**Background**

A rental firm supplies drones to crews who restock mountain huts, string power lines and carry material to building sites. The loads are too heavy for camera drones and too small for a helicopter. It needs an electric six-rotor cargo drone with folding arms that carries slung loads. Hire crews are trained for a day, work outdoors and handle the aircraft roughly.

**Goals**

- Carry 80 kg on four batteries, or 100 kg on two for short lifts.
- Hover for 16 minutes with 80 kg, landing with a fifth of the charge left.
- Weigh no more than 100 kg with four batteries and no load.
- Fold into 1.9 x 1.2 x 1.2 m, so that it fits a van.
- Let two people open and lock it in 10 minutes with no loose fasteners. It is folded several times a day, and the arms must stay free of play.
- Come down slowly if control is lost. Its rotors must also stop on command through a channel independent of flight control.

**Constraints**

- 150 aircraft a year.
- The firm's batteries are given: 66.6 V, 30 Ah, 15 C peak, 10 kg, 238 x 211 x 104 mm. They are changed by hand between flights.
- -20 to 50 °C, outdoors, with rain.
- The load hangs below the aircraft and is released from the ground station.
- Works cost without batteries: EUR 20,000 at most.
- The maker is a metalworking shop with an assembly bench. It has no composites shop, and new tooling must pay for itself within two years.

## Design

**What the brief asks of the structure**

1. **Take-off mass.** I budget 88 kg with four packs, but a first count of the pieces comes nearer 100 kg. I size for 100 + 80 = 180 kg. Two packs with 100 kg weigh the same. Each rotor then lifts 180 x 9.81 / 6 = 294 N in hover, and I allow 560 N at peak for climb and gusts.
2. **Arm load.** A side rotor stands 978 mm from the frame, so its peak moment there is 560 N x 0.978 m = 548 N m.
3. **Landing.** At 3 g without the load, each of four legs takes 100 x 9.81 x 3 / 4 = 740 N.

**Six large rotors that still fold into a van**

4. **Propellers of 1,422 mm, with overlapping discs.** Neighbouring side rotors stand 1,293 mm apart. Propellers that cleared each other there would be a tenth smaller. Ideal hover power rises as 1/diameter, so endurance would drop to about 15 minutes. I overlap the discs and turn every second rotor upside down, which puts the discs on different levels. Longer end arms would also separate nose and tail from their neighbours, but they would need 190 mm more. These arms hang straight down when folded, with the pods 15 mm off the ground, so the legs would have to grow too. Folded height would become 1.25 m.
5. **Side arms fold on slanted axes.** On upright axes, the front and rear arms of one side would meet at the same height. With the axes tilted 16°, the rear arm goes forward and down and the front arm aft and up. They pass 260 mm apart, centre to centre. Rubber clips on struts hold them, and straps tie arms and blades for the road.

**A hinge without play**

6. **Screwed collar.** A cross pin as the lock is quicker, but 0.1 mm of wear at 50 mm from the pivot becomes 1.7 mm at the rotor. Instead, an M64 x 2 collar stays on the arm and screws onto the fixed half. Its 20° cone centres the moving half and pushes the faces together. A hook spanner draws it to 80 N m, then a sprung plunger drops into one of 30 holes. Nothing comes loose.
7. **Dropped arms.** The lug lands on a polyurethane buffer in the fork. The leads run over rounded liners, with 160 mm of slack for the 82 mm that folding takes.
8. **Carbon tubes, 50 x 46 mm, bought cut and drilled.** In the open gap between root and hinge the moment is 560 N x 0.91 m = 510 N m. Over a section modulus of 3,480 mm³ that is 146 MPa. Aluminium tubes of this size would add 1.8 kg.

**Frame**

9. **Two stock channels, 69.85 x 25.4 x 3 mm, with seven members between them.** The side arms' roots sit between upper and lower decks; the end arms' roots are bolted to the outermost members. At the root's dowels the arm's moment is 560 N x 0.95 m, which over 72 mm between the decks makes 7.4 kN in each. If a root's two 8 mm dowels took it all, they would bear on the 1.9 mm deck at 243 MPa. Screws share it.
10. **Aluminium decks.** Carbon plate would be lighter. The works cost and the lack of a composites shop decide for laser-cut 6061, and I accept the mass.
11. **Closed middle.** A braced mid deck and a 0.76 mm belly skin turn the open ladder into a box, which resists twisting far better.
12. **Cargo.** The bought hook hangs on a truss milled from 7075, between the beams.

**Drives and supply**

13. **Direct drive.** Loaded hover takes 18.2 N m at 1,800 rpm; the motor gives 19 lasting and 38 at peak. A geared motor would be smaller but adds wear and lubrication. Two 6004 bearings are held in both directions, because half the motors hang inverted.
14. **Current.** Hover takes 23.4 kW / 66.6 V = 351 A, or 58 A an arm, behind 125 A fuses. The controllers carry 120 A lasting.
15. **Packs.** Four stand on top, two on either side of the power box. Slung underneath they would crowd the load. Toes hold one end, a turning latch with a plunger the other.

**Coming down safely**

16. **Parachute.** It is of the 200 kg class and sits in a spun can above the middle. Four 18 kN bridle legs run to the side hinges, so the thin can carries no opening load. A 5 g opening makes 180 x 9.81 x 5 = 8.8 kN.
17. **Motor stop.** A safety receiver and the parachute's trigger, each with its own cell, can short the throttle lines without the flight controller.

**Legs**

18. **One bent tube a side, 28.575 x 1.6 mm.** The skid ties its legs lengthwise and two braces tie the sides. The feet stand inboard of the lower bends, which see up to 740 N x 0.136 m = 101 N m, or 116 MPa.

**Making 150 a year**

- Beams and braces: sawn stock, drilled in jigs.
- Decks, plates and latches: laser-cut. Trays and power box: also folded, so bends stay clear of windows.
- Side roots, hinge halves, collars and motor mounts: sawn from extrusions, then machined. At 600 to 900 a year a simple die may pay, which is still to be costed.
- Cross members and brackets: milled from plate.
- Pod covers and brace clamps: injection moulded, with draft. Hundreds of each are needed.
- Nose and tail covers: vacuum formed, since one of each per aircraft can't carry an injection mould.
- Bought: stators, magnet rings, controllers, blades, bearings, tubes, hook, parachute, electronics and connectors.

**Assembly and service**

1. Screw the beams and members together; fit the arms' sockets and the hook.
2. Add legs, braces and struts.
3. Fit the arm roots, each pegged to its fold direction while the glue cures. Screw on the end decks, then drill and ream the dowel holes through both layers.
4. Fit avionics, mid deck with power box, trays, centre plate and parachute.
5. Pin on the finished arms, draw in their leads and latch the plugs.
6. Fit blades, belly skin, covers and packs.

To change an arm, undo its gland and plug from below, unscrew its collar, then draw the hinge pin. The fuses lie under the centre plate.

**Check against the brief**

- 80 kg, or 100 kg on two packs: to be tested. The thrust suffices, 6 x 560 = 3,360 N against 1,766 N, but on two packs a full peak of 900 A would ask 450 A of each, exactly their limit. If one trips, the other follows, so on two packs the flight controller caps the total at 700 A, or 350 A a pack. It costs climb reserve: about 3,360 x (700 / 900)^(2/3) = 2,840 N is left, 1.6 times the weight. Whether cold packs bear 350 A has to be tested before release for lifts on two packs. The cargo beam is still to be proof-loaded.
- 16 minutes: to be flown. On paper 4 x 2.0 kWh x 0.8 / 23.4 kW = 0.27 h, which just reaches it and leaves nothing for cold or aged packs or thin mountain air. To hold it there too, mass must come off the airframe; the firm has yet to say for which altitude and pack age it counts.
- 100 kg: to be weighed. The budget is 88 kg, but the count leaves no margin. If it is over, the decks must be bought in carbon plate after all, or other pieces lightened.
- Folded size: met, about 1.69 x 1.06 x 1.06 m over tied blades and pods, against 1.9 x 1.2 x 1.2 m.
- Two people, 10 minutes, nothing loose: to be tested. Each aircraft needs two hook spanners that show 80 N m, one for each person; they aren't in the model yet.
- No play in the arms: to be tested, with a proof load at peak thrust and after repeated folding. Whether 80 N m on the collar keeps the faces closed under that load has to be worked out first.
- Slow descent and independent stop: provided, to be tested.
- Release from the ground station: provided, to be tested under load.
- Pack change by hand: not shown. As drawn it takes no tools, only one plunger, one latch and one plug a pack. But the toes, latch recess, handle and plug are my assumption: the firm has to confirm that its packs have them, or trays, latches and sockets must change.
- Temperature and rain: to be tested. The motors have only 4% of torque in hand in loaded hover, which matters most at 50 °C. So each winding, of class H for 180 °C, has a thermistor, which its motor controller reports over the speed line. The flight controller warns at 120 °C and lands at 140 °C, before the winding burns. If a loaded 16-minute hover at 50 °C trips it, a larger, heavier stator must go in and its added mass come off elsewhere.
- EUR 20,000: not costed; every piece has to be priced before release. Aluminium decks, stock channels and bought tubes serve it.
- Tooling payback: not costed; dies and moulds have to be quoted and set against two years' savings. Moulds are kept to pieces needed in hundreds.

Weak spots: the inverted tail rotor passes under its own hinge. I estimate 43 mm of clearance in hover but only 9 mm at 20 m/s, so fast flight needs testing. A blade that strikes there can bring the aircraft down, so the flight controller must be given a tilt limit, which governs airspeed in any wind. It has none yet. Before release the limit has to be set from the clearance measured at full load, with room for gusts. After a dropped arm, the buffer is renewed and the hinge inspected.

design.py (build123d, millimetres) builds the pieces and their assembly, and ends with product, the parts list, where each made piece names the folder of its shop programs. Its other words: bodies: what moves as one, the first standing still; joins: how the copies of a body hold; joints: a tree, each at 0 in the pose drawn; stops: copies that meet at the end of a range; cables: drawn only; order: each copy with the way it comes from, and how far; show: about six seconds of the product at work; carries: the load of its use; yearly: how many are made in a year; spec: the ratings, loads, sizes and flows of such a product; drives: what moves each axis; tools: tool points with their payload; balances: it walks, flies, swims or balances; tolerances: datums, sizes and fits that matter, by piece. Part 1 of 4:

FILE: design.py
"""Heavy-lift hexacopter transport drone: six folding arms, rotors upright and inverted in turn, four packs, parachute."""

import functools
import itertools
import math

from build123d import *


# ---------------------------------------------------------------- frame
FRAME_Z = 743  # middle of the side beams above the ground
BEAM_H, BEAM_W, BEAM_T = 69.85, 25.4, 3  # stock channel, open to the inside
BEAM_X, BEAM_Y = 500, 165  # half length; outer face
HALF_H = BEAM_H / 2
DECK_T = 1.9
DECK_Z = HALF_H + DECK_T  # top of the decks, from the middle of the beams
MEMBER_T, MEMBER_X, ROOT_MEMBER_X, MEMBER_SCREW_Z = 10, 162, 393, 12  # cross members under the packs and beside the arm roots
MEMBER_WINDOW = (280, 48)
END_MEMBER_T, END_DECK_Y = 12, (-125, -60, 60, 125)
END_MEMBER_X = BEAM_X - END_MEMBER_T / 2
END_WINDOW_Y, END_WINDOW_H, END_TONGUE_Y, END_TONGUE_H = (54, 143), 48, 25, 26  # each window reaches in between the flange's screws
# dowels pass the arms' moments into the decks and on to the beams; their holes are drilled and reamed through each deck's pilots once its screws are tight
DOWEL_D, END_DOWEL_D, DOWEL_L, DOWEL_PRESS, DOWEL_PROUD, DOWEL_DEPTH, DOWEL_STOCK = 8, 6, 15, 0.02, 1, 13, 1
DRAWING_THREAD = {DOWEL_D: 5, END_DOWEL_D: 4}
END_DOWEL_Y, BEAM_DOWEL, ROOT_DOWEL = (20, 47), (420, 152), (29, 19)
CARGO_X, CARGO_T, HOOK_SCREW_Y, HOOK_EAR_T = 20, 12, 54, 10  # cargo beam and release hook
CARGO_WINDOW, CARGO_WAY = (84, 17), [(70, 26), (70, 10), (143, -20), (143, 24)]  # they leave a truss; the signal leads pass the outer ones
DECK_JOINT_X, DECK_TIP_X, DECK_TIP_Y, DECK_GAP = 388, 584, 66, 0.5
DECK_LAP_X, TONGUE_X, TONGUE_Y = 383.5, 398, 40  # both decks lie on the cross member
SKIN_T, HOOK_WAY, DECK_BRACE_W = 0.76, (64, 100), 14  # a skin below and a braced deck above close the frame to a box against twisting
SKIN_SCREW_X, SKIN_SCREW_Y, TONGUE_SCREW_Y = (-368, -292, -230, -100, -35, 45, 100, 225, 290, 350), 152, (19, 33)
CABLE_HOLE, GLAND_SCREW, GLAND_T, GLAND_L = 25, 17, 4, 16  # a split gland grips each arm's leads where they enter the frame
ARM_SOCKET_Y, ARM_SOCKET_SCREW, ARM_SOCKET_T = 85, 29.5, 4  # the arms' sockets sit in the outer cross members, over the lower decks' windows
ARM_PLUG_D, ARM_PLUG_X, ARM_LATCH_X, ARM_LATCH_BITE = 22, (-20, 10, 34), 24, 0.6  # back of the socket, its face, back of the plug
BRACKET_X, BRACKET_W = (122, 385), 50
RIB_X, RIB_T, RIB_LIP, BRACKET_WALL = (128, 195, 260), 10, 4, 2.5
RIB_WEB, RIB_WAIST = 3, 38  # between their screws the ribs are thin
LEG_BOX_X = (317, 327, 375)  # the closed end of a bracket: outside, and its pocket
BRACKET_WEB_X, BRACKET_WEB_Z = (128, 260, 380), 24
BRACKET_DECK_X, BRACKET_DECK_Y = (128, 195, 260, 322, 380), 192
STRUT_X, STRUT_T, STRUT_SCREW_Z = 88, 9.53, 17
STRUT_FOOT, STRUT_FOOT_T = (44, 60), 2.28
STRUT_FOOT_SCREWS = [(x, z) for x in (-15, 15) for z in (-22, 22)]
CLIP_R, CLIP_WALL, CLIP_T, CLIP_MOUTH, CLIP_JAW = 27.5, 7, 10, 49.5, 17  # the slanting tube squeezes through the mouth

# ---------------------------------------------------------------- arms and hinges
TUBE_D, TUBE_BORE, GLUE_BORE = 50, 46, 50.2
DIHEDRAL, SWEEP, FOLD_TILT, FOLD = 8, 12, 16, 102  # end arms rise; side arms lean to the ends and fold on a slant
SIDE_ROOT_X = 443
SIDE_HINGE, END_HINGE = 76, 151  # from the frame to the start of the hinge
SIDE_REACH, END_REACH = 902, 690  # from there to the rotor
ROOT_L, ROOT_W, ROOT_FLOOR, ROOT_WAY, ROOT_R, ROOT_WAIST, ROOT_FLANGE = 68, 74, 8, 44, 28.5, 50, 9
ROOT_DECK_SCREWS = [(x, y) for x in (24, 58) for y in (-30, 30)]
ROOT_WEB_SCREWS = [(x, z) for x in (-17, 17) for z in (-25, 25)]
ROOT_PEG_X, BARREL_PEG_X = 41, 35  # a peg through each stub sets its hinge's roll while the glue cures
BARREL_D, BARREL_L, BARREL_FLOOR, FLANGE_D, FLANGE_T, FLANGE_H, END_WAY = 62, 112, 22, 93, 14, 67, 44
BARREL_WAIST_D, BARREL_WAIST_X = 56, (41, 48, 95, 102)  # full between flange and peg, and at the mouth; thin between
FLANGE_SCREWS = [(y, z) for y in (-34, 34) for z in (-21, 21)]
BEZEL_W, BEZEL_TOP, BEZEL_LOW, BEZEL_T, BEZEL_R, BEZEL_SCREW_Y = 80, 38, -34, 6, 24, 28
HINGE_D, HINGE_FACE, HINGE_WAY = 65, 70, 43
HOOD_END, HOOD_BORE = 128, 56
PIN_X, PIN_Z, PIN_D, LUG_R, HINGE_FLAT = 60, -41, 8, 9.8, -31
FORK_W, FORK_GAP, LUG_W, LUG_END = 40, 26, 25.9, 85
LUG_LOW = PIN_Z - LUG_R  # the lug stays within the knuckle's depth, for the tail rotor's blades flap toward it
LUG_FILLET, FORK_RELIEF = 2.286, 9  # the root of the lug is rounded, and the hood is relieved for it
BUFFER, BUFFER_R, BUFFER_GAP = (10, 25, 20), 5, 10.5  # the lug lands on a pad in the fork, which takes a dropped arm's 39 J within 21 degrees
BUFFER_X = PIN_X - BUFFER_GAP - BUFFER[0]
ABUTMENT_X, ABUTMENT_Z = (20, 32), -48  # it joins the fork's cheeks behind the pad
LINER_T, LINER_BORE, LINER_R = 2, 37, 2.5  # the leads run over two rounded liners as the arm folds
BRIDLE_D, BRIDLE_GROOVE, BRIDLE_SEAT_D = 4, (3, 8), 60
HINGE_SCREW_X, PEG_X = (14, 42), 90
SOCKET_D, SOCKET_END, FLOOR_T, STUB_DEPTH = 55.9, 150, 4, 64
SOCKET_FLOOR = HINGE_FACE + FLOOR_T
TUBE_START = SOCKET_FLOOR + LINER_T
CONE_X, CONE_ANGLE = 145, 20  # the collar seats on this cone, which centres the socket without play
# a hook spanner draws the collar to 80 N m and on until its plunger drops into the next of these holes, which stops it turning back
CATCH_X, CATCH_D, CATCH_DEPTH, CATCHES = 138, 4, 1.2, 30
PLUNGER_PIN, PLUNGER_THREAD, PLUNGER_TIP, PLUNGER_STROKE = 3, 4.5, 8.2, 4
LOCK_THREAD, LOCK_PITCH, LOCK_FROM, LOCK_RUN_OUT, LOCK_RELIEF = 64, 2, 112, 4, 4  # M64 x 2, greased
COLLAR_X, COLLAR_D, COLLAR_MOUTH, COLLAR_LIP, WING_T, WING_R = (86, 158), 70, 64.4, 50.6, 8, 43
COLLAR_TRAVEL, COLLAR_NOTCH = HOOD_END + 1 - COLLAR_X[0], 21
COLLAR_NECK, COLLAR_NECK_D = (148.5, 153), 62
RING_X, RING_GROOVE_D = 155, 52.5  # the O-ring that brakes the collar

# ---------------------------------------------------------------- propulsion pod: x outward, z toward the propeller
MOUNT_X, MOUNT_R, PAD_W, PAD_Z, PAD_T = (-119, 42), 27.5, 82, 30, 4.5
PAD_WAIST, PAD_NOTCHES = 40, ((-80, -25), (25, 60))
KEEL_W, KEEL_Z, KEEL_SCREW_Z, SLIT, TUBE_END = 28, -37.5, -31.5, 2, -35
WINDOW, WINDOW_X = (66, 30), 2
CLAMP_X, KEEL_COVER_X, POD_PEG_X = (-95, -69, -43), (-109, 30), -78
KEEL_NOTCHES, KEEL_NOTCH_Z = ((-90.5, -73.5), (-64.5, -47.5), (-37, 24)), -28  # they leave a block at each screw
STRAP_X, STRAP_D, TUBE_DRAIN_X = (-158, -138), 56, -175
MOTOR_SCREWS = [(x, y) for x in (-17, 17) for y in (-35, 35)]
ESC_X, ESC_W, ESC_TOP = (-131, -79), 112, 76
ESC_SCREWS = [(x, y) for x in (-112, -88) for y in (-35, 35)]
BAND_D, BAND_TOP, BAND_WALL, BAND_SCREW_Z = 148, 51, 1.5, 37
CARRIER_HUB_D, SEAT_WALL, SPOKE_T, SPOKE_TOP, BOSS_D = 48, 2, 2.5, 46, 11
PHASE_X, PHASE_Y, PHASE_Z = (-100, -84, -62), -46.5, (24, 17, 10)  # the controller's phase socket, its face, back of the plug
STATOR_D, STATOR_BORE, STATOR_Z, YOKE_R, SLOTS, POLES, AIR_GAP = 136, 100, (54, 84), 53, 36, 42, 0.6
TOOTH_W, COIL_W, WINDING_R, WINDING_END, MAGNET_T = 4.2, 9, (54, 65.5), 3, 2.4
# 6004 C3, set in retaining compound; the press lasts to 90 C, the compound beyond
BEARING_D, BEARING_BORE, BEARING_W, BEARING_Z, BEARING_PRESS = 42, 20, 12, (38, 72), 0.035
BELL_D, BELL_BORE, BELL_Z, BELL_ROOF, BELL_ROOF_T, BELL_PAD_R = 150, 146.6, (53, 95), 91, 2, 28
DRAIN_D, DRAINS = 5, 12
PILOT_D, HUB_PCD, BLADE_BOLT_HOLE = 14, 32, 8.2
PIVOT, HUB_R, HUB_BLOCK, ROOT_T, WASHER_T, CLAMP_T, SLEEVE_D = 46, 19, 40, 14, 1, 4.76, 12
EAR_Z, HUB_FOOT, HUB_SEAT_Z, CLAMP_SCREW_X = (10, 18), 64, 15, 14  # from the bell's top; the bolts' nuts lie under the ears
WAVE_SEAT_D, WAVE_SEAT, BLADE_FLOAT = 25, 0.5, 0.2  # a wave washer under each blade takes up its float and gives the drag
EAR_TOP = BELL_Z[1] + EAR_Z[1]
BLADE_Z = EAR_TOP + BLADE_FLOAT + WASHER_T + ROOT_T / 2
CLAMP_Z = BLADE_Z + ROOT_T / 2 + WASHER_T
PROP_R, DROOP, BLADE_SWING = 711, 26, 106
# along the blade, leading edge, trailing edge, thickness, pitch angle
BLADE_ROWS = [(12, 15, -15, 11, 0), (36, 19, -19, 13, 2), (62, 22, -30, 13, 13), (92, 27, -56, 12, 22), (130, 31, -68, 11, 22), (200, 33, -65, 10, 20),
              (300, 32, -55, 8, 17), (400, 29, -45, 6.5, 14), (500, 24, -36, 5, 12), (580, 17, -30, 4, 11), (635, 7, -29, 3, 10), (PROP_R - PIVOT, -10, -30, 2, 10)]
POD_WALL, POD_SEAM, SHUT_OFF = 2.2, 0.2, 3
POD_NECK_X, POD_CREASE, POD_CORNER = -65, 3, 5  # creases and the inner end's corners are rounded over this length on either side
WELL_R, WELL_FILLET, POD_BOSS_R, POD_BOSS_FILLET = 4.4, 0.6, 5.7, 0.8
# height, reach outward, half widths at the shaft, the neck and the inner end, fullness, inner end
POD_ROWS = [(50, 78.5, 78.5, 66, 61, 0.56, -137), (41, 86, 88, 69, 62, 0.56, -137), (24, 87, 88, 69, 61, 0.56, -137), (-10, 83, 70, 56, 42, 0.64, -127),
            (-19, 81, 34, 33, 32, 0.78, -125), (-37, 74, 26, 25, 25, 0.85, -124), (-42, 69, 20, 20, 20, 0.85, -123)]

# ---------------------------------------------------------------- landing gear
LEG_D, LEG_WALL, LEG_BEND, SPLAY = 28.575, 1.6, 62, 16
LEG_X, LEG_Y, LEG_SCREW = 349, 195, 6.5  # where a leg meets its bracket
LEG_PLATE_T = 2.28
LEG_TOP = HALF_H + LEG_PLATE_T  # below the middle of the beams
FOOT_D, FOOT_L, FOOT_X, FOOT_BORE = 48, 70, 389, 27
ARCH_X, ARCH_H = 152, 150
LEG_SOCKET_D, LEG_SOCKET_L, LEG_STOP, LEG_BOLT = 38, 70, 25, 54
BRACE_D, BRACE_WALL, BRACE_Z, BRACE_GAP = 22.225, 1.2, 418, 21
TEE_WALL, TEE_L, TEE_ARM, TEE_BOSS_H, TEE_GAP = 3.2, 44, 48, 8, 0.3
BRACE_BOLT, BRACE_BOLT_H = 35, 15.5  # from the leg's middle to the bolt through clamp and brace; height of its seats
LEAN = math.tan(math.radians(SPLAY))
LEG_DROP = FRAME_Z - LEG_TOP - FOOT_D / 2
TEE_ANGLE = math.degrees(math.acos(LEAN / math.sqrt(1 + 2 * LEAN**2)))
LEG_ANGLE = math.degrees(math.atan(LEAN * math.sqrt(2)))

# ---------------------------------------------------------------- packs, centre plate, parachute, covers
CENTRE_X, BAY_GAP = 29, 176  # packs and canister stand a little aft of the frame's middle
TRAY_L, TRAY_W, TRAY_H, TRAY_T, TRAY_R, TRAY_Y = 241, 216, 44, 1.9, 2, 109
TRAY_BAR_X, TRAY_BAR_W, TRAY_SCREW_Y = (51.5, 170), 26, BRACKET_DECK_Y - TRAY_Y
TRAY_SCREW_X = {sx: [x - BAY_GAP - sx * CENTRE_X for x in ribs] for sx, ribs in ((-1, BRACKET_DECK_X[1::2]), (1, BRACKET_DECK_X[2::2]))}
PAD_H, PAD_L = 4, 146
PACK_L, PACK_W, PACK_H = 238, 211, 104
PACK_X, PACK_Z = 0.5, DECK_Z + TRAY_T + PAD_H
TOE_L, TOE_W, TOE_H, TOE_Y, TOE_Z = 4.5, 30, 8, 66, 18  # a pack's toes slide into the end wall of its tray
LATCH_X, LATCH_T, LATCH_W, LATCH_BITE, LATCH_PIN_X, LATCH_PIVOT_D, LATCH_PIVOT_HOLE = -20, 4.76, 20, 9, -14, 6, 6.1
LATCH_POST_X, LATCH_POST_W, LATCH_POST_H, LATCH_SCREW_X = (-22, 12), 14, 30, (-9, 7)  # from the latch's pivot
HANDLE_Z, HANDLE_OUT, PACK_LEAD_IN = 66, 36, 6
POST_H, PLATE_T, PLATE_X, PLATE_Y, MID_POST_Y = 70, 2.28, 140, 202, 153
PLATE_Z = DECK_Z + POST_H
BOX_L, BOX_W, BOX_H, BOX_T, BOX_R = 184, 292, 68, 1.21, 1.5
BOX_SEAL_T, BOX_SEAL_W, CORNER_SEAL = 3, 7, 8  # foam on the box's rim and in its corners
SOCKET_Y, SOCKET_Z, SOCKET_W, SOCKET_H, SOCKET_SCREW, SOCKET_NOSE, POLE_PITCH, PLUG_L = 36, 30, 42, 22, 26, 13, 20, 28
PACK_LEAD_Z, PACK_LEADS = 94, {1: (TRAY_Y - 6, 125), -1: (TRAY_Y + 6, 113)}  # by pole: y where a lead leaves its pack, x where it enters the plug
# two U-shaped bars lie on the sockets' terminals, one inside the other; each arm's lead leaves the plus bar over its own fuse
BUS_L, BUS_T, BUS_RAIL_W, BUS_RAIL_X, BUS_RAIL_END, BUS_BASE, BUS_Y = 164, 3.04, 16, {1: 49, -1: 70}, 46, (51, 69.5), 62
INSULATOR_D, INSULATOR_H, FUSE_PITCH, FUSE_T = 14, 20, 30, 1
ARM_TERMINALS = {(-1, -1): -60, (-1, 0): -44, (-1, 1): -28, (1, 1): 10, (1, 0): 26, (1, -1): 42}  # by the arm's end and side
FEED_TERMINALS = {1: 58, -1: 74}  # by the side on which their power module stands
WAY_Y, WAY_W = {1: -130, -1: 100}, 16
PACK_LEAD_D, POWER_D, PHASE_D, SIGNAL_D, FEED_D, DATA_D, SENSOR_D, BUNDLE_R = 10, 6.5, 5, 4, 3, 3, 1.5, 5
DATA_POLES, DATA_Y, DATA_PORT, DATA_WAY = (8, 3), 8, (8, 7), (-30, 20)  # the packs' bus: its contacts in a plug, its ports on a socket, its way out of the box
BOX_RIVETS = [(x, y) for x in (-40, 40) for y in (-54, 54)]
CAN_D, CAN_T, CAN_TOP, CAN_SCREW_R, LID_H = 203, 0.91, 1060, 70, 16
LID_PIN_SEAT, LID_PIN_WAY, LID_PIN_Z = 3, 3.8, 12  # the shear pins pass the lid and snap into the can
TRIM_T, TRIM_H, LID_GAP = 1.2, 6, 1.4  # edge trim on the can's rim shields the bridle and seals the lid
TRIGGER, LEAD_HOLE, BRIDLE_NOTCH = (18, 32), 10, (11, 22)  # ways of the parachute's leads and bridle
LID_Z = CAN_TOP - FRAME_Z - PLATE_Z - PLATE_T
CAN_H = LID_Z - CAN_T - TRIM_T
COVER_Z, COVER_W, COVER_WALL, COVER_DRAFT, COVER_NOTCH_X, COVER_NOTCH_Z = -15, 180, 2, 3, 503, 59
COVER_WASHER_T = 1  # rubber, takes up the formed wall's spread
VENT_HOLE, NOSE_VENTS, TAIL_VENTS = 6, ((22, 84), (22, 156)), ((24, 156),)
NOSE_X, NOSE_L, NOSE_H = 388.5, 234, 156
TAIL_X, TAIL_L, TAIL_H = 447.5, 168, 105
HATCH_L, HATCH_W, HATCH_DEPTH, HATCH_T = 58, 130, 9, 2
CLEAT_X, CLEAT_L, CLEAT_T, CLEAT_Y, CLEAT_H, CLEAT_R, CLEAT_BACK = 478, 30, 2.28, 152, 25, 2.5, 8
CLEAT_FOOT_X, CLEAT_COVER_X, CLEAT_COVER_Z = (-7, 7), (-8, 8), 17
COVER_SEAL_T, COVER_SEAL_W, COVER_SEAL_Y = 10, 9, (164, 182)  # foam under the notch of the nose cover
BOARD_L, BOARD_W, BOARD_T, BOARD_AT, BOARD_LIFT = 92, 72, 1.6, (444, -100), 8
BOARD_HOLES = [(x, y) for x in (-41, 41) for y in (-31, 31)]
HUB_LEADS = ("parachute charger", "hook", "parachute", "rear left", "tail", "rear right", "controller supply", "hub supply", "pack data", "front right", "nose", "front left")  # side by side in their slot
CONTROLLER_PORTS = ("throttle", "speed", "controller supply", "pack data", "switches")
HUB_PLUGS = {**{name: (9.9 * k, 17) for k, name in enumerate([n for n in HUB_LEADS[1:] if n not in CONTROLLER_PORTS], -4)},
             **{name: (x, -2) for name, x in (("parachute charger", -39.6), ("throttle", -22), ("speed", -5), ("switches", 14), ("safety", 29.7), ("safety charger", 39.6))}}
HUB_SLOT_SIZE, FEED_SLOT_SIZE, EDGE_T = (72, 14), (26, 18), 1
HUB_SLOT, FEED_SLOT, HUB_PITCH = (437, -55), (470, 0), 5.5  # cable ways
LANE_Y, LANE_PITCH, SIGNAL_Z, LOW_Z, ARM_LANE, FEED_LANE = 121, 5, 14, -13, 40, 62
CONTROLLER_X, RADIO_AT, MODULE_AT, PORT_PITCH = 444, (440, 104), (471, 70), 13
CONTROLLER, RADIO, MODULE = (72, 54, 18), (70, 46, 17), (32, 88, 24)
SAFETY, SAFETY_AT = (32, 54, 16), (518, -100)  # the receiver for motor stop and parachute
DAMPERS, DAMPER_H, AVIONICS_T = [(x, y) for x in (411, 476) for y in (-38, 38)], 16, 1.9

PITCH = {3: 0.5, 4: 0.7, 5: 0.8, 6: 1, 8: 1.25}
CLEAR = {3: 3.4, 4: 4.5, 5: 5.5, 6: 6.6, 8: 9}
CLINCH = {4: 5.4, 5: 6.4}  # holes for self-clinching nuts
UP, DOWN = (0, 0, 1), (0, 0, -1)
LOW, HIGH = (Align.CENTER, Align.CENTER, Align.MIN), (Align.CENTER, Align.CENTER, Align.MAX)


def sin(a):
    return math.sin(math.radians(a))


def cos(a):
    return math.cos(math.radians(a))


def tan(a):
    return math.tan(math.radians(a))


def at(point, way=UP):
    """A place on a face; its z points out of the material."""
    return Plane(origin=point, z_dir=way).location


def drill(d, depth, places):
    with Locations(*places):
        Cylinder(d / 2, depth, align=HIGH, mode=Mode.SUBTRACT)


def tap(d, depth, places, blind=True):
    drill(d, depth, places)
    if blind:
        drill(d - PITCH[d], depth + 3 * PITCH[d], places)


def turned(points, axis=Axis.Z, mode=Mode.ADD):
    """Revolves an outline given as (radius, place along the axis)."""
    with BuildSketch(Plane.XZ) as outline:
        Polygon(*(points if axis == Axis.Z else [(x, r) for r, x in points]), align=None)
    revolve(outline.sketch, axis, mode=mode)


def groove(d, start, end):
    """Turns a piece that lies along x down to that diameter."""
    turned([(d / 2, start), (d, start), (d, end), (d / 2, end)], Axis.X, Mode.SUBTRACT)


def both(values):
    return [sign * v for v in values for sign in (-1, 1)]


def corners(sketch, test):
    return [v for v in sketch.vertices() if test(v.X, v.Y)]


def milled(sketch, radius):
    """What a cutter of that radius can reach of each pocket."""
    return [Face(pocket.outer_wire().offset_2d(-radius).offset_2d(radius)) for pocket in sketch.faces()]


# ---------------------------------------------------------------- where the arms stand
FRAME = Pos(0, 0, FRAME_Z)
CORNERS = {(1, 1): Rot(0, 0, 0), (-1, 1): Rot(0, 180, 0), (1, -1): Rot(180, 0, 0), (-1, -1): Rot(0, 0, 180)}
ENDS = {1: Rot(0, 0, 0), -1: Rot(0, 0, 180)}
SIDE_ROOT = Pos(SIDE_ROOT_X, BEAM_Y, 0) * Rot(0, 0, 90 - SWEEP)
END_ROOT = Pos(BEAM_X, 0, 0) * Rot(0, -DIHEDRAL, 0)


def side_arm(sx, sy):
    return Pos(sx * SIDE_ROOT_X, sy * BEAM_Y, 0) * Rot(0, 0, sy * (90 - sx * SWEEP)) * Pos(SIDE_HINGE, 0, 0)


# name: start of the hinge, roll of the hinge about the arm, reach, inverted
ARMS = {
    "nose": (ENDS[-1] * END_ROOT * Pos(END_HINGE, 0, 0), 0, END_REACH, False),
    "front left": (side_arm(-1, -1), 90 + FOLD_TILT, SIDE_REACH, True),
    "rear left": (side_arm(1, -1), FOLD_TILT - 90, SIDE_REACH, False),
    "tail": (ENDS[1] * END_ROOT * Pos(END_HINGE, 0, 0), 0, END_REACH, True),
    "rear right": (side_arm(1, 1), 90 - FOLD_TILT, SIDE_REACH, False),
    "front right": (side_arm(-1, 1), -90 - FOLD_TILT, SIDE_REACH, True),
}


def stowed():
    """Where a folded rear arm crosses its strut: outward from the strut's foot, and height."""
    start, roll = ARMS["rear right"][:2]
    arm = Plane(start * Rot(roll, 0, 0) * Pos(PIN_X, 0, PIN_Z) * Rot(0, FOLD, 0) * Pos(0, 0, -PIN_Z))
    point = arm.origin + arm.x_dir * ((STRUT_X - arm.origin.X) / arm.x_dir.X)
    return round(point.Y - BEAM_Y - STRUT_FOOT_T + CLIP_R - TUBE_D / 2, 1), round(point.Z, 1)


CLIP_AT = stowed()
ROOT_SCREWS_ON_DECK = [((p := (SIDE_ROOT * Pos(x, y)).position).X, sy * p.Y) for x, y in ROOT_DECK_SCREWS for sy in (-1, 1)]
BAYS = {(sx, sy): Pos(CENTRE_X + sx * BAY_GAP, sy * TRAY_Y, 0) * ENDS[sx] for sx, sy in CORNERS}
TRAY_SCREWS = [(CENTRE_X + sx * (BAY_GAP + x), y) for sx, xs in TRAY_SCREW_X.items() for x in xs for y in both([TRAY_Y + TRAY_SCREW_Y, TRAY_Y - TRAY_SCREW_Y])]
TRAY_NUTS = [(x, y) for x, y in TRAY_SCREWS if abs(y) < BEAM_Y]
POSTS = [(x, y) for x in both(BRACKET_DECK_X[:1]) for y in both([BRACKET_DECK_Y])] + [(CARGO_X, y) for y in both([MID_POST_Y])]
MEMBER_DECK_SCREWS = [(x, y) for x in both([MEMBER_X]) for y in END_DECK_Y] + [(x, y) for x in both([ROOT_MEMBER_X]) for y in both(TONGUE_SCREW_Y)]
MID_DECK_SCREWS = [(x, y) for x in (-RIB_X[2], *BRACKET_DECK_X[1::2]) for y in both([BRACKET_DECK_Y])] + MEMBER_DECK_SCREWS
SKIN_SCREWS = [(x, y) for x in SKIN_SCREW_X for y in both([SKIN_SCREW_Y])]
END_SCREWS = ROOT_SCREWS_ON_DECK + [(x, y) for x in (ROOT_MEMBER_X, END_MEMBER_X) for y in END_DECK_Y]
MEMBER_SCREWS = [(x, z) for x in (CARGO_X, *both([MEMBER_X, ROOT_MEMBER_X, END_MEMBER_X])) for z in both([MEMBER_SCREW_Z])]
CLEAT_SCREWS = [(CLEAT_X + x, y) for x in CLEAT_FOOT_X for y in both([CLEAT_Y])]
ROOT_DOWELS = [((p := (SIDE_ROOT * Pos(ROOT_DOWEL[0], y)).position).X, sy * p.Y) for y in both(ROOT_DOWEL[1:]) for sy in (-1, 1)]
DECK_DOWELS = {DOWEL_D: ROOT_DOWELS + [(BEAM_DOWEL[0], y) for y in both(BEAM_DOWEL[1:])], END_DOWEL_D: [(END_MEMBER_X, y) for y in both(END_DOWEL_Y)]}
TERMINAL_X = [*ARM_TERMINALS.values(), *FEED_TERMINALS.values()]
INSULATORS = [(x, -BUS_Y - FUSE_PITCH) for x in TERMINAL_X]
CABLE_WAYS = [(0, y) for y in WAY_Y.values()]
BUS_Z = BOX_T + INSULATOR_H
LATCH_SCREWS = [(CENTRE_X + sx * (BAY_GAP + LATCH_X + x), sy * TRAY_Y) for sx, sy in CORNERS for x in LATCH_SCREW_X]
HUB_SCREWS = [(HUB_PCD / 2 * cos(a), HUB_PCD / 2 * sin(a)) for a in range(45, 360, 90)]
CAN_SCREWS = [(CAN_SCREW_R * cos(a), CAN_SCREW_R * sin(a)) for a in range(45, 360, 90)]
TEE_BOLT = (BRACE_BOLT * cos(TEE_ANGLE), BRACE_BOLT * sin(TEE_ANGLE))
LEG_SCREWS = [(LEG_X + s * LEG_SCREW, LEG_Y - s * LEG_SCREW) for s in (-1, 1)]
LEG_PLATE_SCREWS = [(x, BRACKET_DECK_Y) for x in BRACKET_DECK_X[-2:]]
TEE_SCREWS = [(x, -LEG_D / 2 - 6.2) for x in both([13])] + [(37 * cos(TEE_ANGLE) - s * sin(TEE_ANGLE), 37 * sin(TEE_ANGLE) + s * cos(TEE_ANGLE)) for s in both([BRACE_D / 2 + 6.2])]


# ================================================================ frame
def make_side_beam():
    """Lies on its web, with the flanges up."""
    with BuildPart() as beam:
        with BuildSketch(Plane.YZ):
            Rectangle(BEAM_H, BEAM_W, align=(Align.CENTER, Align.MIN))
            with Locations((0, BEAM_T)):
                Rectangle(BEAM_H - 2 * BEAM_T, BEAM_W, align=(Align.CENTER, Align.MIN), mode=Mode.SUBTRACT)
        extrude(amount=BEAM_X, both=True)
        web = MEMBER_SCREWS + [(x, y) for x in both(BRACKET_WEB_X) for y in both([BRACKET_WEB_Z])]
        web += [(x, y) for x in both([STRUT_X]) for y in both([STRUT_SCREW_Z])]
        web += [(x, y) for dx, y in ROOT_WEB_SCREWS for x in both([SIDE_ROOT_X + dx])]
        drill(CLEAR[5], BEAM_T, [at((x, y, 0), DOWN) for x, y in web])
        drill(CABLE_HOLE, BEAM_T, [at((x, 0, 0), DOWN) for x in both([SIDE_ROOT_X])])
        small = [(x, 0) for dx in both([GLAND_SCREW]) for x in both([SIDE_ROOT_X + dx])] + [(x, y) for dx, y in STRUT_FOOT_SCREWS for x in both([STRUT_X + dx])]
        tap(4, BEAM_T, [at((x, y, 0), DOWN) for x, y in small], blind=False)
        for side in (-1, 1):
            drill(CLEAR[5], BEAM_T, [at((CARGO_X, side * HALF_H, BEAM_Y - MID_POST_Y), (0, side, 0))])
            drill(DOWEL_D - DOWEL_PRESS, BEAM_T, [at((x, side * HALF_H, BEAM_Y - BEAM_DOWEL[1]), (0, side, 0)) for x in both(BEAM_DOWEL[:1])])
            tap(4, BEAM_T, [at((x, side * HALF_H, BEAM_Y - SKIN_SCREW_Y), (0, side, 0)) for x in SKIN_SCREW_X], blind=False)
            tap(3, BEAM_T, [at((x, side * HALF_H, BEAM_Y - CLEAT_Y), (0, side, 0)) for x in both([CLEAT_X + dx for dx in CLEAT_FOOT_X])], blind=False)
    return beam.part


def member_outline():
    """Full height between the beams; the ends enter the channels. The frame's y and z are the sketch's x and y."""
    end, tongue, step = BEAM_Y - BEAM_T, HALF_H - BEAM_T - 0.2, BEAM_Y - BEAM_W - 3
    quarter = [(end, tongue - 1), (end - 1, tongue), (step, tongue), (step - 7, HALF_H)]
    half = quarter + [(-x, y) for x, y in quarter[::-1]]
    with BuildSketch() as outline:
        Polygon(*half, *[(-x, -y) for x, y in half], align=None)
        fillet(corners(outline, lambda x, y: abs(abs(x) - step) < 0.1), 8)
    return outline.sketch


def member_ends():
    return [at((s * (BEAM_Y - BEAM_T), z, 0), (s, 0, 0)) for s in (-1, 1) for z in both([MEMBER_SCREW_Z])]


def make_cross_member():
    with BuildPart() as member:
        extrude(member_outline(), amount=MEMBER_T / 2, both=True)
        with BuildSketch():
            RectangleRounded(*MEMBER_WINDOW, 10)
        extrude(amount=MEMBER_T, both=True, mode=Mode.SUBTRACT)
        tap(5, 12, member_ends())
        tap(5, HALF_H - MEMBER_WINDOW[1] / 2, [at((y, s * HALF_H, 0), (0, s, 0)) for y in (*END_DECK_Y, *both(TONGUE_SCREW_Y)) for s in (-1, 1)], blind=False)
        tap(4, MEMBER_T, [at((y, z, MEMBER_T / 2)) for y in (0, *both([ARM_SOCKET_Y])) for z in both([ARM_SOCKET_SCREW])], blind=False)
    return member.part


def make_end_member():
    inner, outer = END_WINDOW_Y
    half = [(END_TONGUE_Y, END_TONGUE_H / 2), (inner, END_TONGUE_H / 2), (inner, END_WINDOW_H / 2), (outer, END_WINDOW_H / 2)]
    with BuildPart() as member:
        extrude(member_outline(), amount=END_MEMBER_T / 2, both=True)
        with BuildSketch() as windows:
            Polygon(*[(y, -z) for y, z in half], *half[::-1], align=None)
            fillet(corners(windows, lambda y, z: abs(y - inner) < 0.1 and abs(z) < END_WINDOW_H / 2 - 1), 3)
            fillet(corners(windows, lambda y, z: y < END_TONGUE_Y + 1 or abs(z) > END_WINDOW_H / 2 - 1), 7)
            mirror(about=Plane.YZ)
            Circle(CABLE_HOLE / 2)
        extrude(amount=END_MEMBER_T, both=True, mode=Mode.SUBTRACT)
        tap(4, END_MEMBER_T, [at((y, 0, END_MEMBER_T / 2)) for y in both([GLAND_SCREW])], blind=False)
        drill(CLEAR[6], END_MEMBER_T, [at((y, z, END_MEMBER_T / 2)) for y, z in FLANGE_SCREWS])
        tap(5, 12, member_ends() + [at((0, HALF_H, 0), (0, 1, 0))])
        for side in (-1, 1):
            tap(5, HALF_H - END_WINDOW_H / 2 + 7, [at((y, side * HALF_H, 0), (0, side, 0)) for y in END_DECK_Y], blind=False)
            drill(END_DOWEL_D - DOWEL_PRESS, DOWEL_DEPTH, [at((y, side * HALF_H, 0), (0, side, 0)) for y in both(END_DOWEL_Y)])
    return member.part


def make_cargo_beam():
    with BuildPart() as beam:
        extrude(member_outline(), amount=CARGO_T / 2, both=True)
        with BuildSketch() as room:
            Polygon((-140, -HALF_H - 5), (140, -HALF_H - 5), (70, 0), (-70, 0), align=None)
            fillet(corners(room, lambda x, y: y > -1), 15)
            with Locations((0, HALF_H / 2)):
                RectangleRounded(*CARGO_WINDOW, 7)
            with BuildSketch() as ways:
                Polygon(*CARGO_WAY, align=None)
                fillet(ways.vertices(), 7)
                mirror(about=Plane.YZ)
        extrude(amount=CARGO_T, both=True, mode=Mode.SUBTRACT)
        tap(5, 12, member_ends())
        tap(5, 10, [at((y, HALF_H - BEAM_T - 0.2, 0), (0, 1, 0)) for y in both([MID_POST_Y])])
        tap(6, 17, [at((y, 0, 0), (0, -1, 0)) for y in both([HOOK_SCREW_Y])])
    return beam.part


def deck_joint(gap):
    """Half the line along which the mid deck ends, from the middle outward."""
    return [(TONGUE_X + gap, TONGUE_Y + gap), (DECK_LAP_X + gap, TONGUE_Y + gap), (DECK_LAP_X + gap, BEAM_Y + gap)]


def end_deck_outline():
    ear = [(SIDE_ROOT * Pos(ROOT_L, y)).position for y in (ROOT_W / 2, -ROOT_W / 2)]
    foot = ear[0].X - (ear[0].Y - BEAM_Y) * tan(SWEEP)
    return [(DECK_LAP_X + DECK_GAP, BEAM_Y - DECK_GAP), (foot, BEAM_Y - DECK_GAP), (ear[0].X, ear[0].Y), (ear[1].X, ear[1].Y), (BEAM_X, BEAM_Y)]


def dowel_holes():
    with BuildSketch() as holes:
        for d, places in DECK_DOWELS.items():
            with Locations(*places):
                Circle((d - DOWEL_PRESS) / 2)
    return holes.sketch


def make_upper_deck():
    half = deck_joint(DECK_GAP)[:2] + end_deck_outline()
    with BuildPart() as deck:
        with BuildSketch() as outline:
            Polygon(*[(x, -y) for x, y in half], *half[::-1], align=None)
            with Locations(SAFETY_AT):
                Rectangle(SAFETY[0] + 6, SAFETY[1] + 6)
            fillet(outline.vertices(), 4)
            add(dowel_holes(), mode=Mode.SUBTRACT)
            with Locations(*END_SCREWS, (END_MEMBER_X, 0)):
                Circle(CLEAR[5] / 2, mode=Mode.SUBTRACT)
            with Locations(*CLEAT_SCREWS, *[(BOARD_AT[0] + x, BOARD_AT[1] + y) for x, y in BOARD_HOLES]):
                Circle(CLEAR[3] / 2, mode=Mode.SUBTRACT)
            with Locations(*DAMPERS):
                Circle(4, mode=Mode.SUBTRACT)
            with Locations(HUB_SLOT):
                RectangleRounded(*HUB_SLOT_SIZE, 4, mode=Mode.SUBTRACT)
            with Locations(FEED_SLOT):
                RectangleRounded(*FEED_SLOT_SIZE, 4, mode=Mode.SUBTRACT)
        extrude(amount=DECK_T)
    return deck.part


def make_lower_deck():
    half = deck_joint(DECK_GAP)[:2] + end_deck_outline() + [(DECK_TIP_X, DECK_TIP_Y)]
    with BuildPart() as deck:
        with BuildSketch() as outline:
            Polygon(*[(x, -y) for x, y in half], *half[::-1], align=None)
            fillet(outline.vertices(), 4)
            add(dowel_holes(), mode=Mode.SUBTRACT)
            with Locations(*END_SCREWS):
                Circle(CLEAR[5] / 2, mode=Mode.SUBTRACT)
            with Locations(*CLEAT_SCREWS):
                Circle(CLEAR[3] / 2, mode=Mode.SUBTRACT)
            with Locations(*[(443, y) for y in both([62])]):
                RectangleRounded(66, 104, 14, mode=Mode.SUBTRACT)
        extrude(amount=DECK_T)
    return deck.part


# by their edges in x and y: plain windows over the brackets, cross-braced ones under the packs and beside the power box
DECK_WINDOWS = [(x, (172, 206)) for x in ((-372, -330), (-310, -270), (-250, -214), (207, 248), (272, 312), (330, 372))]  # a key reaches the legs' screws through the outer ones
BRACED_WINDOWS = [(x, (18, 134)) for x in ((-301, -214), (-150, -72), (272, 359))]


def braced_window(length, width):
    """Four triangles between two diagonals."""
    with BuildSketch() as window:
        Rectangle(length, width)
        for angle in both([math.degrees(math.atan2(width, length))]):
            Rectangle(length + width, DECK_BRACE_W, rotation=angle, mode=Mode.SUBTRACT)
        fillet(window.vertices(), 3)
    return window.sketch


def make_mid_deck():
    with BuildPart() as deck:
        with BuildSketch() as outline:
            edge = BEAM_Y + BRACKET_W
            quarter = [*deck_joint(0), (DECK_JOINT_X, BEAM_Y + 5), (DECK_JOINT_X, edge), (BRACKET_X[0], edge), (BRACKET_X[0], BEAM_Y)]
            half = quarter + [(-x, y) for x, y in quarter[::-1]]
            Polygon(*half, *[(-x, -y) for x, y in half], align=None)
            fillet(outline.vertices(), 4)
            with Locations(*POSTS, *MID_DECK_SCREWS, *LATCH_SCREWS, *[p for p in TRAY_SCREWS if p not in TRAY_NUTS]):
                Circle(CLEAR[5] / 2, mode=Mode.SUBTRACT)
            with Locations(*TRAY_NUTS):
                Circle(CLINCH[5] / 2, mode=Mode.SUBTRACT)
            with Locations(*[(CENTRE_X + x, y) for x, y in BOX_RIVETS]):
                Circle(2.05, mode=Mode.SUBTRACT)
            with Locations(*SKIN_SCREWS):
                Circle(CLEAR[4] / 2, mode=Mode.SUBTRACT)
            with Locations((CENTRE_X, 0)):  # under the power box
                with Locations(TRIGGER, DATA_WAY):
                    Circle(LEAD_HOLE / 2, mode=Mode.SUBTRACT)
                with Locations(*CABLE_WAYS):
                    RectangleRounded(BUS_L + 4, WAY_W + 4, 8, mode=Mode.SUBTRACT)
                with Locations(*INSULATORS):
                    Circle(5.5, mode=Mode.SUBTRACT)
            for (a, b), (c, d) in BRACED_WINDOWS:
                with Locations(*[((a + b) / 2, y) for y in both([(c + d) / 2])]):
                    add(braced_window(b - a, d - c), mode=Mode.SUBTRACT)
            for (a, b), (c, d) in DECK_WINDOWS:
                with Locations(*[((a + b) / 2, y) for y in both([(c + d) / 2])]):
                    RectangleRounded(b - a, d - c, 8, mode=Mode.SUBTRACT)
        extrude(amount=DECK_T)
    return deck.part


def make_belly_skin():
    quarter = deck_joint(0)[:2] + [(DECK_LAP_X, BEAM_Y - DECK_GAP)]
    half = quarter + [(-x, y) for x, y in quarter[::-1]]
    with BuildPart() as skin:
        with BuildSketch() as outline:
            Polygon(*half, *[(-x, -y) for x, y in half], align=None)
            fillet(outline.vertices(), 4)
            with Locations(*SKIN_SCREWS):
                Circle(CLEAR[4] / 2, mode=Mode.SUBTRACT)
            with Locations(*MEMBER_DECK_SCREWS):
                Circle(CLEAR[5] / 2, mode=Mode.SUBTRACT)
            with Locations((CARGO_X, 0)):
                RectangleRounded(*HOOK_WAY, 16, mode=Mode.SUBTRACT)
        extrude(amount=SKIN_T)
    return skin.part

def make_bay_bracket():
    start, end = BRACKET_X
    with BuildPart() as bracket:
        with Locations((start, BEAM_Y, 0)):
            Box(end - start, BRACKET_W, BEAM_H, align=(Align.MIN, Align.MIN, Align.CENTER))
        edges = [*(x + s * RIB_T / 2 for x in RIB_X for s in (-1, 1)), LEG_BOX_X[0]][1:]
        for lip, depth in ((0, BRACKET_W - BRACKET_WALL), (RIB_LIP, BRACKET_W)):
            with BuildSketch(Plane.XZ.offset(-BEAM_Y)):
                for a, b in zip(edges[::2], edges[1::2]):
                    with Locations(((a + b) / 2, 0)):
                        RectangleRounded(b - a - 2 * lip, BEAM_H - 2 * BRACKET_WALL, 6.5)
            extrude(amount=-depth, mode=Mode.SUBTRACT)
        with BuildSketch(Plane.XZ.offset(-BEAM_Y)):
            with Locations((sum(LEG_BOX_X[1:]) / 2, 0)):
                RectangleRounded(LEG_BOX_X[2] - LEG_BOX_X[1], BEAM_H - 12, 6.5)
            ribs = [start + RIB_WEB / 2, *RIB_X[1:], sum(LEG_BOX_X[:2]) / 2, end - RIB_WEB / 2]
            for a, b in zip(ribs, ribs[1:]):
                with Locations(((a + b) / 2, 0)):
                    RectangleRounded(b - a - RIB_WEB, RIB_WAIST, 6.5)
        extrude(amount=BRACKET_WALL - BRACKET_W, mode=Mode.SUBTRACT)
        tap(5, 12, [at((x, BEAM_Y, z), (0, -1, 0)) for x in BRACKET_WEB_X for z in both([BRACKET_WEB_Z])])
        tap(5, 8, [at((x, BEAM_Y + BRACKET_W, z), (0, 1, 0)) for x in BRACKET_DECK_X for z in both([BRACKET_WEB_Z])])
        for side in (-1, 1):
            tap(5, 12, [at((x, BRACKET_DECK_Y, side * HALF_H), (0, 0, side)) for x in BRACKET_DECK_X])
            drill(CLEAR[6], 7, [at((x, y, side * HALF_H), (0, 0, side)) for x, y in LEG_SCREWS])
    return bracket.part


def root_section():
    with BuildSketch() as outline:
        Circle(ROOT_R)
        Rectangle(ROOT_WAIST, BEAM_H)
        with Locations(*[(0, z) for z in both([HALF_H - ROOT_FLANGE / 2])]):
            Rectangle(ROOT_W, ROOT_FLANGE)
        fillet(corners(outline, lambda x, y: abs(y) < HALF_H - 1 and abs(x) < ROOT_R), 2)
        fillet(corners(outline, lambda x, y: abs(x) > ROOT_W / 2 - 0.1), 1)
        Circle(ROOT_WAY / 2, mode=Mode.SUBTRACT)
    return outline.sketch


def make_side_root():
    back = Rot(0, 0, SWEEP)  # the mitred face lies on the beam's web
    with BuildPart() as root:
        extrude(Plane.YZ.offset(-10) * root_section(), amount=ROOT_L + 10)
        split(bisect_by=Plane(back * at((0, 0, 0), (1, 0, 0))))
        drill(GLUE_BORE, ROOT_L - ROOT_FLOOR, [at((ROOT_L, 0, 0), (1, 0, 0))])
        turned([(0, ROOT_L), (GLUE_BORE / 2 + 0.6, ROOT_L), (GLUE_BORE / 2, ROOT_L - 0.6), (0, ROOT_L - 0.6)], Axis.X, Mode.SUBTRACT)
        tap(5, 12, [back * at((0, y, z), (-1, 0, 0)) for y, z in ROOT_WEB_SCREWS])
        for side in (-1, 1):
            tap(5, ROOT_FLANGE + 0.2, [at((x, y, side * HALF_H), (0, 0, side)) for x, y in ROOT_DECK_SCREWS], blind=False)
            tap(5, HALF_H - 20, [at((ROOT_PEG_X, 0, side * HALF_H), (0, 0, side))], blind=False)
            drill(DOWEL_D - DOWEL_PRESS, DOWEL_DEPTH, [at((ROOT_DOWEL[0], y, side * HALF_H), (0, 0, side)) for y in both(ROOT_DOWEL[1:])])
    return root.part


BARREL_WAIST = [(d / 2, x) for d, x in zip((BARREL_D, BARREL_WAIST_D, BARREL_WAIST_D, BARREL_D), BARREL_WAIST_X)]


def make_end_root():
    face = Rot(0, DIHEDRAL, 0)  # the back face stands upright on the end member
    with BuildPart() as root:
        turned([(END_WAY / 2, -10), (FLANGE_D / 2, -10), (FLANGE_D / 2, FLANGE_T), (BARREL_D / 2 + 2, FLANGE_T), (BARREL_D / 2, FLANGE_T + 2), *BARREL_WAIST, (BARREL_D / 2, BARREL_L),
                (GLUE_BORE / 2 + 0.5, BARREL_L), (GLUE_BORE / 2, BARREL_L - 0.5), (GLUE_BORE / 2, BARREL_FLOOR), (END_WAY / 2, BARREL_FLOOR)], Axis.X)
        Box(4 * BARREL_L, 2 * FLANGE_D, FLANGE_H, mode=Mode.INTERSECT)
        split(bisect_by=Plane(face * at((0, 0, 0), (1, 0, 0))))
        tap(6, 22, [face * at((0, y, z), (-1, 0, 0)) for y, z in FLANGE_SCREWS], blind=False)
        tap(3, 8, [at((BARREL_L, y, 0), (1, 0, 0)) for y in both([BEZEL_SCREW_Y])])
        tap(5, 10, [at((BARREL_PEG_X, 0, BARREL_D / 2))], blind=False)
    return root.part


def arch(grow=0):
    with BuildSketch() as outline:
        with Locations((0, BEZEL_LOW - 40 * bool(grow))):
            Rectangle(BEZEL_W + 2 * grow, BEZEL_TOP - BEZEL_LOW + grow + 40 * bool(grow), align=(Align.CENTER, Align.MIN))
        fillet(corners(outline, lambda x, y: y > 0), BEZEL_R + grow)
    return outline.sketch


def make_bezel():
    with BuildPart() as bezel:
        extrude(arch(), amount=BEZEL_T)
        drill(TUBE_D + 0.6, BEZEL_T, [at((0, 0, BEZEL_T))])
        drill(CLEAR[3], BEZEL_T, [at((x, 0, BEZEL_T)) for x in both([BEZEL_SCREW_Y])])
    return bezel.part


def make_stowage_strut():
    """Holds a folded side arm; x outward from its foot."""
    x, y = CLIP_AT
    seat = CLIP_R + CLIP_WALL
    with BuildPart() as strut:
        with BuildSketch() as outline:
            Polygon((0, 27), (0, -27), (18, -27), (x - 30, y - 14), (x, y), (x - 14, y + 36), (30, 27), align=None)
            with Locations(CLIP_AT):
                Circle(seat + 7)
                Circle(seat, mode=Mode.SUBTRACT)
                with Locations((CLIP_JAW, 0)):
                    Rectangle(seat * 2, seat * 3, align=(Align.MIN, Align.CENTER), mode=Mode.SUBTRACT)
            with BuildSketch(mode=Mode.SUBTRACT) as window:
                Polygon((20, 19), (20, -17), (x - 48, y + 10), (x - 38, y + 38), align=None)
                fillet(window.vertices(), 5)
        extrude(amount=STRUT_T / 2, both=True)
        tap(5, 12, [at((0, z, 0), (-1, 0, 0)) for z in both([STRUT_SCREW_Z])])
    return strut.part


def make_strut_foot():
    with BuildPart() as foot:
        with BuildSketch():
            RectangleRounded(*STRUT_FOOT, 4)
            with Locations(*STRUT_FOOT_SCREWS):
                Circle(CLEAR[4] / 2, mode=Mode.SUBTRACT)
            with Locations(*[(0, z) for z in both([STRUT_SCREW_Z])]):
                Circle(CLEAR[5] / 2, mode=Mode.SUBTRACT)
        extrude(amount=STRUT_FOOT_T)
    return foot.part


def make_stowage_clip():
    with BuildPart() as clip:
        with BuildSketch() as outline:
            Circle(CLIP_R + CLIP_WALL)
            Circle(CLIP_R, mode=Mode.SUBTRACT)
            lip = [(0, CLIP_MOUTH / 2), (CLIP_JAW, CLIP_MOUTH / 2), (CLIP_JAW + 20, CLIP_MOUTH / 2 + 14)]
            Polygon(*[(x, -y) for x, y in lip], *lip[::-1], align=None, mode=Mode.SUBTRACT)
        extrude(amount=CLIP_T)
    return clip.part


# ================================================================ hinge: x along the arm, which folds toward -z
def ribbed_ring(d, rib, low, blend):
    """A ring's outside with a rib below it, across x."""
    with BuildSketch() as outline:
        Circle(d / 2)
        Rectangle(rib, -low, align=(Align.CENTER, Align.MAX))
        fillet(corners(outline, lambda x, y: low + 1 < y < -1), blend)
    return outline.sketch


def fork_section():
    return ribbed_ring(HINGE_D, FORK_W, PIN_Z - LUG_R - 1.5, 2)


def lug_section():
    return ribbed_ring(SOCKET_D + 2, LUG_W + 2, LUG_LOW - 1, 6)


def make_hinge_hood():
    """The fixed half. The collar screws on its hood, which is the tie: the faces take the pressure, hood and pin the pull."""
    floor = HINGE_FACE - FLOOR_T
    with BuildPart() as hood:
        extrude(Plane.YZ * fork_section(), amount=HINGE_FACE)
        turned([(0, HINGE_FACE), (LOCK_THREAD / 2, HINGE_FACE), (LOCK_THREAD / 2, HOOD_END - 1.3), (LOCK_THREAD / 2 - 1.3, HOOD_END), (0, HOOD_END)], Axis.X)
        turned([(0, 0), (GLUE_BORE / 2 + 0.6, 0), (GLUE_BORE / 2, 0.6), (GLUE_BORE / 2, floor), (HINGE_WAY / 2, floor), (HINGE_WAY / 2, HINGE_FACE - 0.6), (HINGE_WAY / 2 + 0.6, HINGE_FACE),
                (HOOD_BORE / 2, HINGE_FACE), (HOOD_BORE / 2, HOOD_END - 0.4), (HOOD_BORE / 2 + 0.4, HOOD_END), (0, HOOD_END)], Axis.X, Mode.SUBTRACT)
        groove(BRIDLE_SEAT_D, *BRIDLE_GROOVE)
        with Locations((HINGE_FACE, 0, 0)):
            Box(HOOD_END, HINGE_D + 2, HINGE_D, align=(Align.MIN, Align.CENTER, Align.MAX), mode=Mode.SUBTRACT)
        with BuildSketch(Plane.XZ) as under:
            with BuildLine():
                nose = CenterArc((PIN_X, PIN_Z), LUG_R, 0, -95)
                Polyline(nose @ 1, (ABUTMENT_X[1], ABUTMENT_Z), (ABUTMENT_X[0], HINGE_FLAT), (-1, HINGE_FLAT), (-1, -60), (HINGE_FACE + 1, -60), (HINGE_FACE + 1, HINGE_FLAT),
                         (HINGE_FACE, HINGE_FLAT), nose @ 0)
            make_face()
            fillet(corners(under, lambda x, y: 0 < x < BUFFER_X), 8)
        extrude(amount=FORK_W, both=True, mode=Mode.SUBTRACT)
        with BuildSketch(Plane.XY.offset(HINGE_FLAT)):
            with Locations((BUFFER_X, 0)):
                RectangleRounded(HOOD_END, FORK_GAP, BUFFER_R, align=(Align.MIN, Align.CENTER))
        extrude(amount=-30, mode=Mode.SUBTRACT)
        with BuildSketch(Plane.XY.offset(HINGE_FLAT)):
            with Locations((HINGE_FACE, 0)):
                RectangleRounded(2 * FORK_RELIEF, FORK_GAP, 6.5)
        extrude(amount=LUG_FILLET, mode=Mode.SUBTRACT)
        drill(PIN_D, FORK_W, [at((PIN_X, FORK_W / 2, PIN_Z), (0, 1, 0))])
        drill(10, 2, [p * Pos(0, 0, 2) for p in hood_screws()])
        tap(5, 8, hood_screws(), blind=False)
    return hood.part


def hood_screws():
    return [at((x, s * (HINGE_D / 2 - 1), 0), (0, s, 0)) for x in HINGE_SCREW_X for s in (-1, 1)]


def cone(x):
    """Radius of the seat between socket and collar."""
    return SOCKET_D / 2 - (x - CONE_X) * tan(CONE_ANGLE)


CATCH_HOLES = [Rot(360 * k / CATCHES, 0, 0) * Pos(CATCH_X, 0, SOCKET_D / 2) for k in range(CATCHES)]


def make_hinge_socket():
    """The moving half. The slanting underside of its lug lies flat on the buffer in the fork when the arm is folded."""
    face, r = HINGE_FACE, SOCKET_D / 2
    knee = PIN_X + (LUG_R * sin(FOLD) - BUFFER_GAP) / cos(FOLD)
    with BuildPart() as socket:
        extrude(Plane.YZ.offset(face) * ribbed_ring(SOCKET_D - 0.1, LUG_W, PIN_Z - 2, 6.5), amount=LUG_END - face)
        with BuildSketch(Plane.XZ):
            Polygon((PIN_X, LUG_LOW), (knee, LUG_LOW), (LUG_END, LUG_LOW - (LUG_END - knee) / tan(FOLD)), (LUG_END, PIN_Z + LUG_R), (PIN_X, PIN_Z + LUG_R), align=None)
            with Locations((PIN_X, PIN_Z)):
                Circle(LUG_R)
        extrude(amount=LUG_W / 2, both=True)
        fillet([e for e in socket.edges().filter_by(Axis.Y) if (e.center() - Vector(face, 0, PIN_Z + LUG_R)).length < 0.1], LUG_FILLET)
        turned([(0, LUG_END), (r, LUG_END), (r, CONE_X), (cone(SOCKET_END), SOCKET_END), (0, SOCKET_END)], Axis.X)
        turned([(0, face), (HINGE_WAY / 2 + 0.6, face), (HINGE_WAY / 2, face + 0.6), (HINGE_WAY / 2, SOCKET_FLOOR), (GLUE_BORE / 2, SOCKET_FLOOR), (GLUE_BORE / 2, SOCKET_END - 0.3),
                (GLUE_BORE / 2 + 0.3, SOCKET_END), (0, SOCKET_END)], Axis.X, Mode.SUBTRACT)
        drill(PIN_D + 2, LUG_W, [at((PIN_X, LUG_W / 2, PIN_Z), (0, 1, 0))])
        drill(CATCH_D, CATCH_DEPTH, CATCH_HOLES)
        tap(5, 4, [at((PEG_X, 0, r))], blind=False)
    return socket.part


def make_hinge_liner():
    """Its flange lies captive between a tube's end and the floor of hood or socket."""
    bore, neck, flange, top = LINER_BORE / 2, HINGE_WAY / 2 - 0.05, TUBE_D / 2, LINER_T + FLOOR_T - 0.2
    with BuildPart() as liner:
        turned([(bore, 0), (flange, 0), (flange, LINER_T), (neck, LINER_T), (neck, top), (bore, top)])
        fillet(liner.edges().group_by(Axis.Z)[-1].sort_by(SortBy.LENGTH)[0], LINER_R)
    return liner.part


def make_hinge_bush():
    with BuildPart() as bush:
        turned([(PIN_D / 2, 0), (PIN_D / 2 + 0.8, 0), (PIN_D / 2 + 1.015, 0.5), (PIN_D / 2 + 1.015, LUG_W / 2 - 0.4), (PIN_D / 2, LUG_W / 2 - 0.4)])
    return bush.part


def collar_section():
    with BuildSketch() as outline:
        Circle(COLLAR_D / 2)
        Rectangle(WING_T, 2 * WING_R)
        fillet(corners(outline, lambda x, y: 1 < abs(y)), 1.5)
    return outline.sketch


def make_lock_collar():
    """A union nut: its thread pulls on the hood, its cone pushes the socket home."""
    (start, end), mouth, lip, bore = COLLAR_X, COLLAR_MOUTH / 2, COLLAR_LIP / 2, HOOD_BORE / 2
    seat = [(bore, CONE_X - (bore - SOCKET_D / 2) / tan(CONE_ANGLE)), (lip, CONE_X + (SOCKET_D / 2 - lip) / tan(CONE_ANGLE))]
    with BuildPart() as collar:
        extrude(Plane.YZ.offset(start) * collar_section(), amount=end - start)
        turned([(0, start), (mouth + 0.6, start), (mouth, start + 0.6), (mouth, LOCK_FROM), (LOCK_THREAD / 2, LOCK_FROM), (LOCK_THREAD / 2, HOOD_END), (mouth, HOOD_END),
                (mouth, HOOD_END + LOCK_RELIEF), (bore, HOOD_END + LOCK_RELIEF), *seat, (lip, RING_X - 1),
                (RING_GROOVE_D / 2, RING_X - 1), (RING_GROOVE_D / 2, RING_X + 1), (lip, RING_X + 1), (lip, end), (0, end)], Axis.X, Mode.SUBTRACT)
        groove(COLLAR_NECK_D, *COLLAR_NECK)
        with BuildSketch(Plane.XZ):
            with Locations(*[(CATCH_X, z) for z in both([COLLAR_D / 2 + 10])]):
                RectangleRounded(COLLAR_NOTCH, 20, 5)
        extrude(amount=WING_T, both=True, mode=Mode.SUBTRACT)
        drill(3.5, WING_T, [at((x, WING_T / 2, z), (0, 1, 0)) for x in (start + 7, CATCH_X - 17) for z in both([WING_R - 3.8])])
        tap(6, 9, [at((CATCH_X, 0, COLLAR_D / 2))], blind=False)
    return collar.part


def carbon_tube(length, holes):
    """Roll-wrapped tube, delivered cut and cross-drilled; holes: (place, roll)."""
    with BuildPart() as tube:
        turned([(TUBE_BORE / 2, 0), (TUBE_D / 2, 0), (TUBE_D / 2, length), (TUBE_BORE / 2, length)], Axis.X)
        drill(5.2, TUBE_D + 2, [Pos(x, 0, 0) * Rot(roll, 0, 0) * Pos(0, 0, TUBE_D / 2 + 1) for x, roll in holes])
    return tube.part


def stub_tube(length, peg, roll):
    return carbon_tube(length, [(peg, -roll)] + [(length - STUB_DEPTH + x, 90) for x in HINGE_SCREW_X])


def arm_tube(reach, roll):
    holes = [(PEG_X, 0), (reach + POD_PEG_X, -roll)] + [(reach + TUBE_DRAIN_X, 0)] * (reach == END_REACH)
    return carbon_tube(reach + TUBE_END - TUBE_START, [(x - TUBE_START, turn) for x, turn in holes])


# ================================================================ propulsion pod
def mount_section():
    with BuildSketch() as outline:
        Circle(MOUNT_R)
        with Locations((0, PAD_Z)):
            Rectangle(PAD_W, PAD_T, align=(Align.CENTER, Align.MAX))
            Rectangle(32, 12, align=(Align.CENTER, Align.MAX))
        Rectangle(KEEL_W, -KEEL_Z, align=(Align.CENTER, Align.MAX))
        fillet(corners(outline, lambda x, y: 10 < abs(x) < 25 and KEEL_Z + 1 < y < PAD_Z - 1), 1.5)
        Circle(TUBE_D / 2 - 0.4, mode=Mode.SUBTRACT)
    return outline.sketch
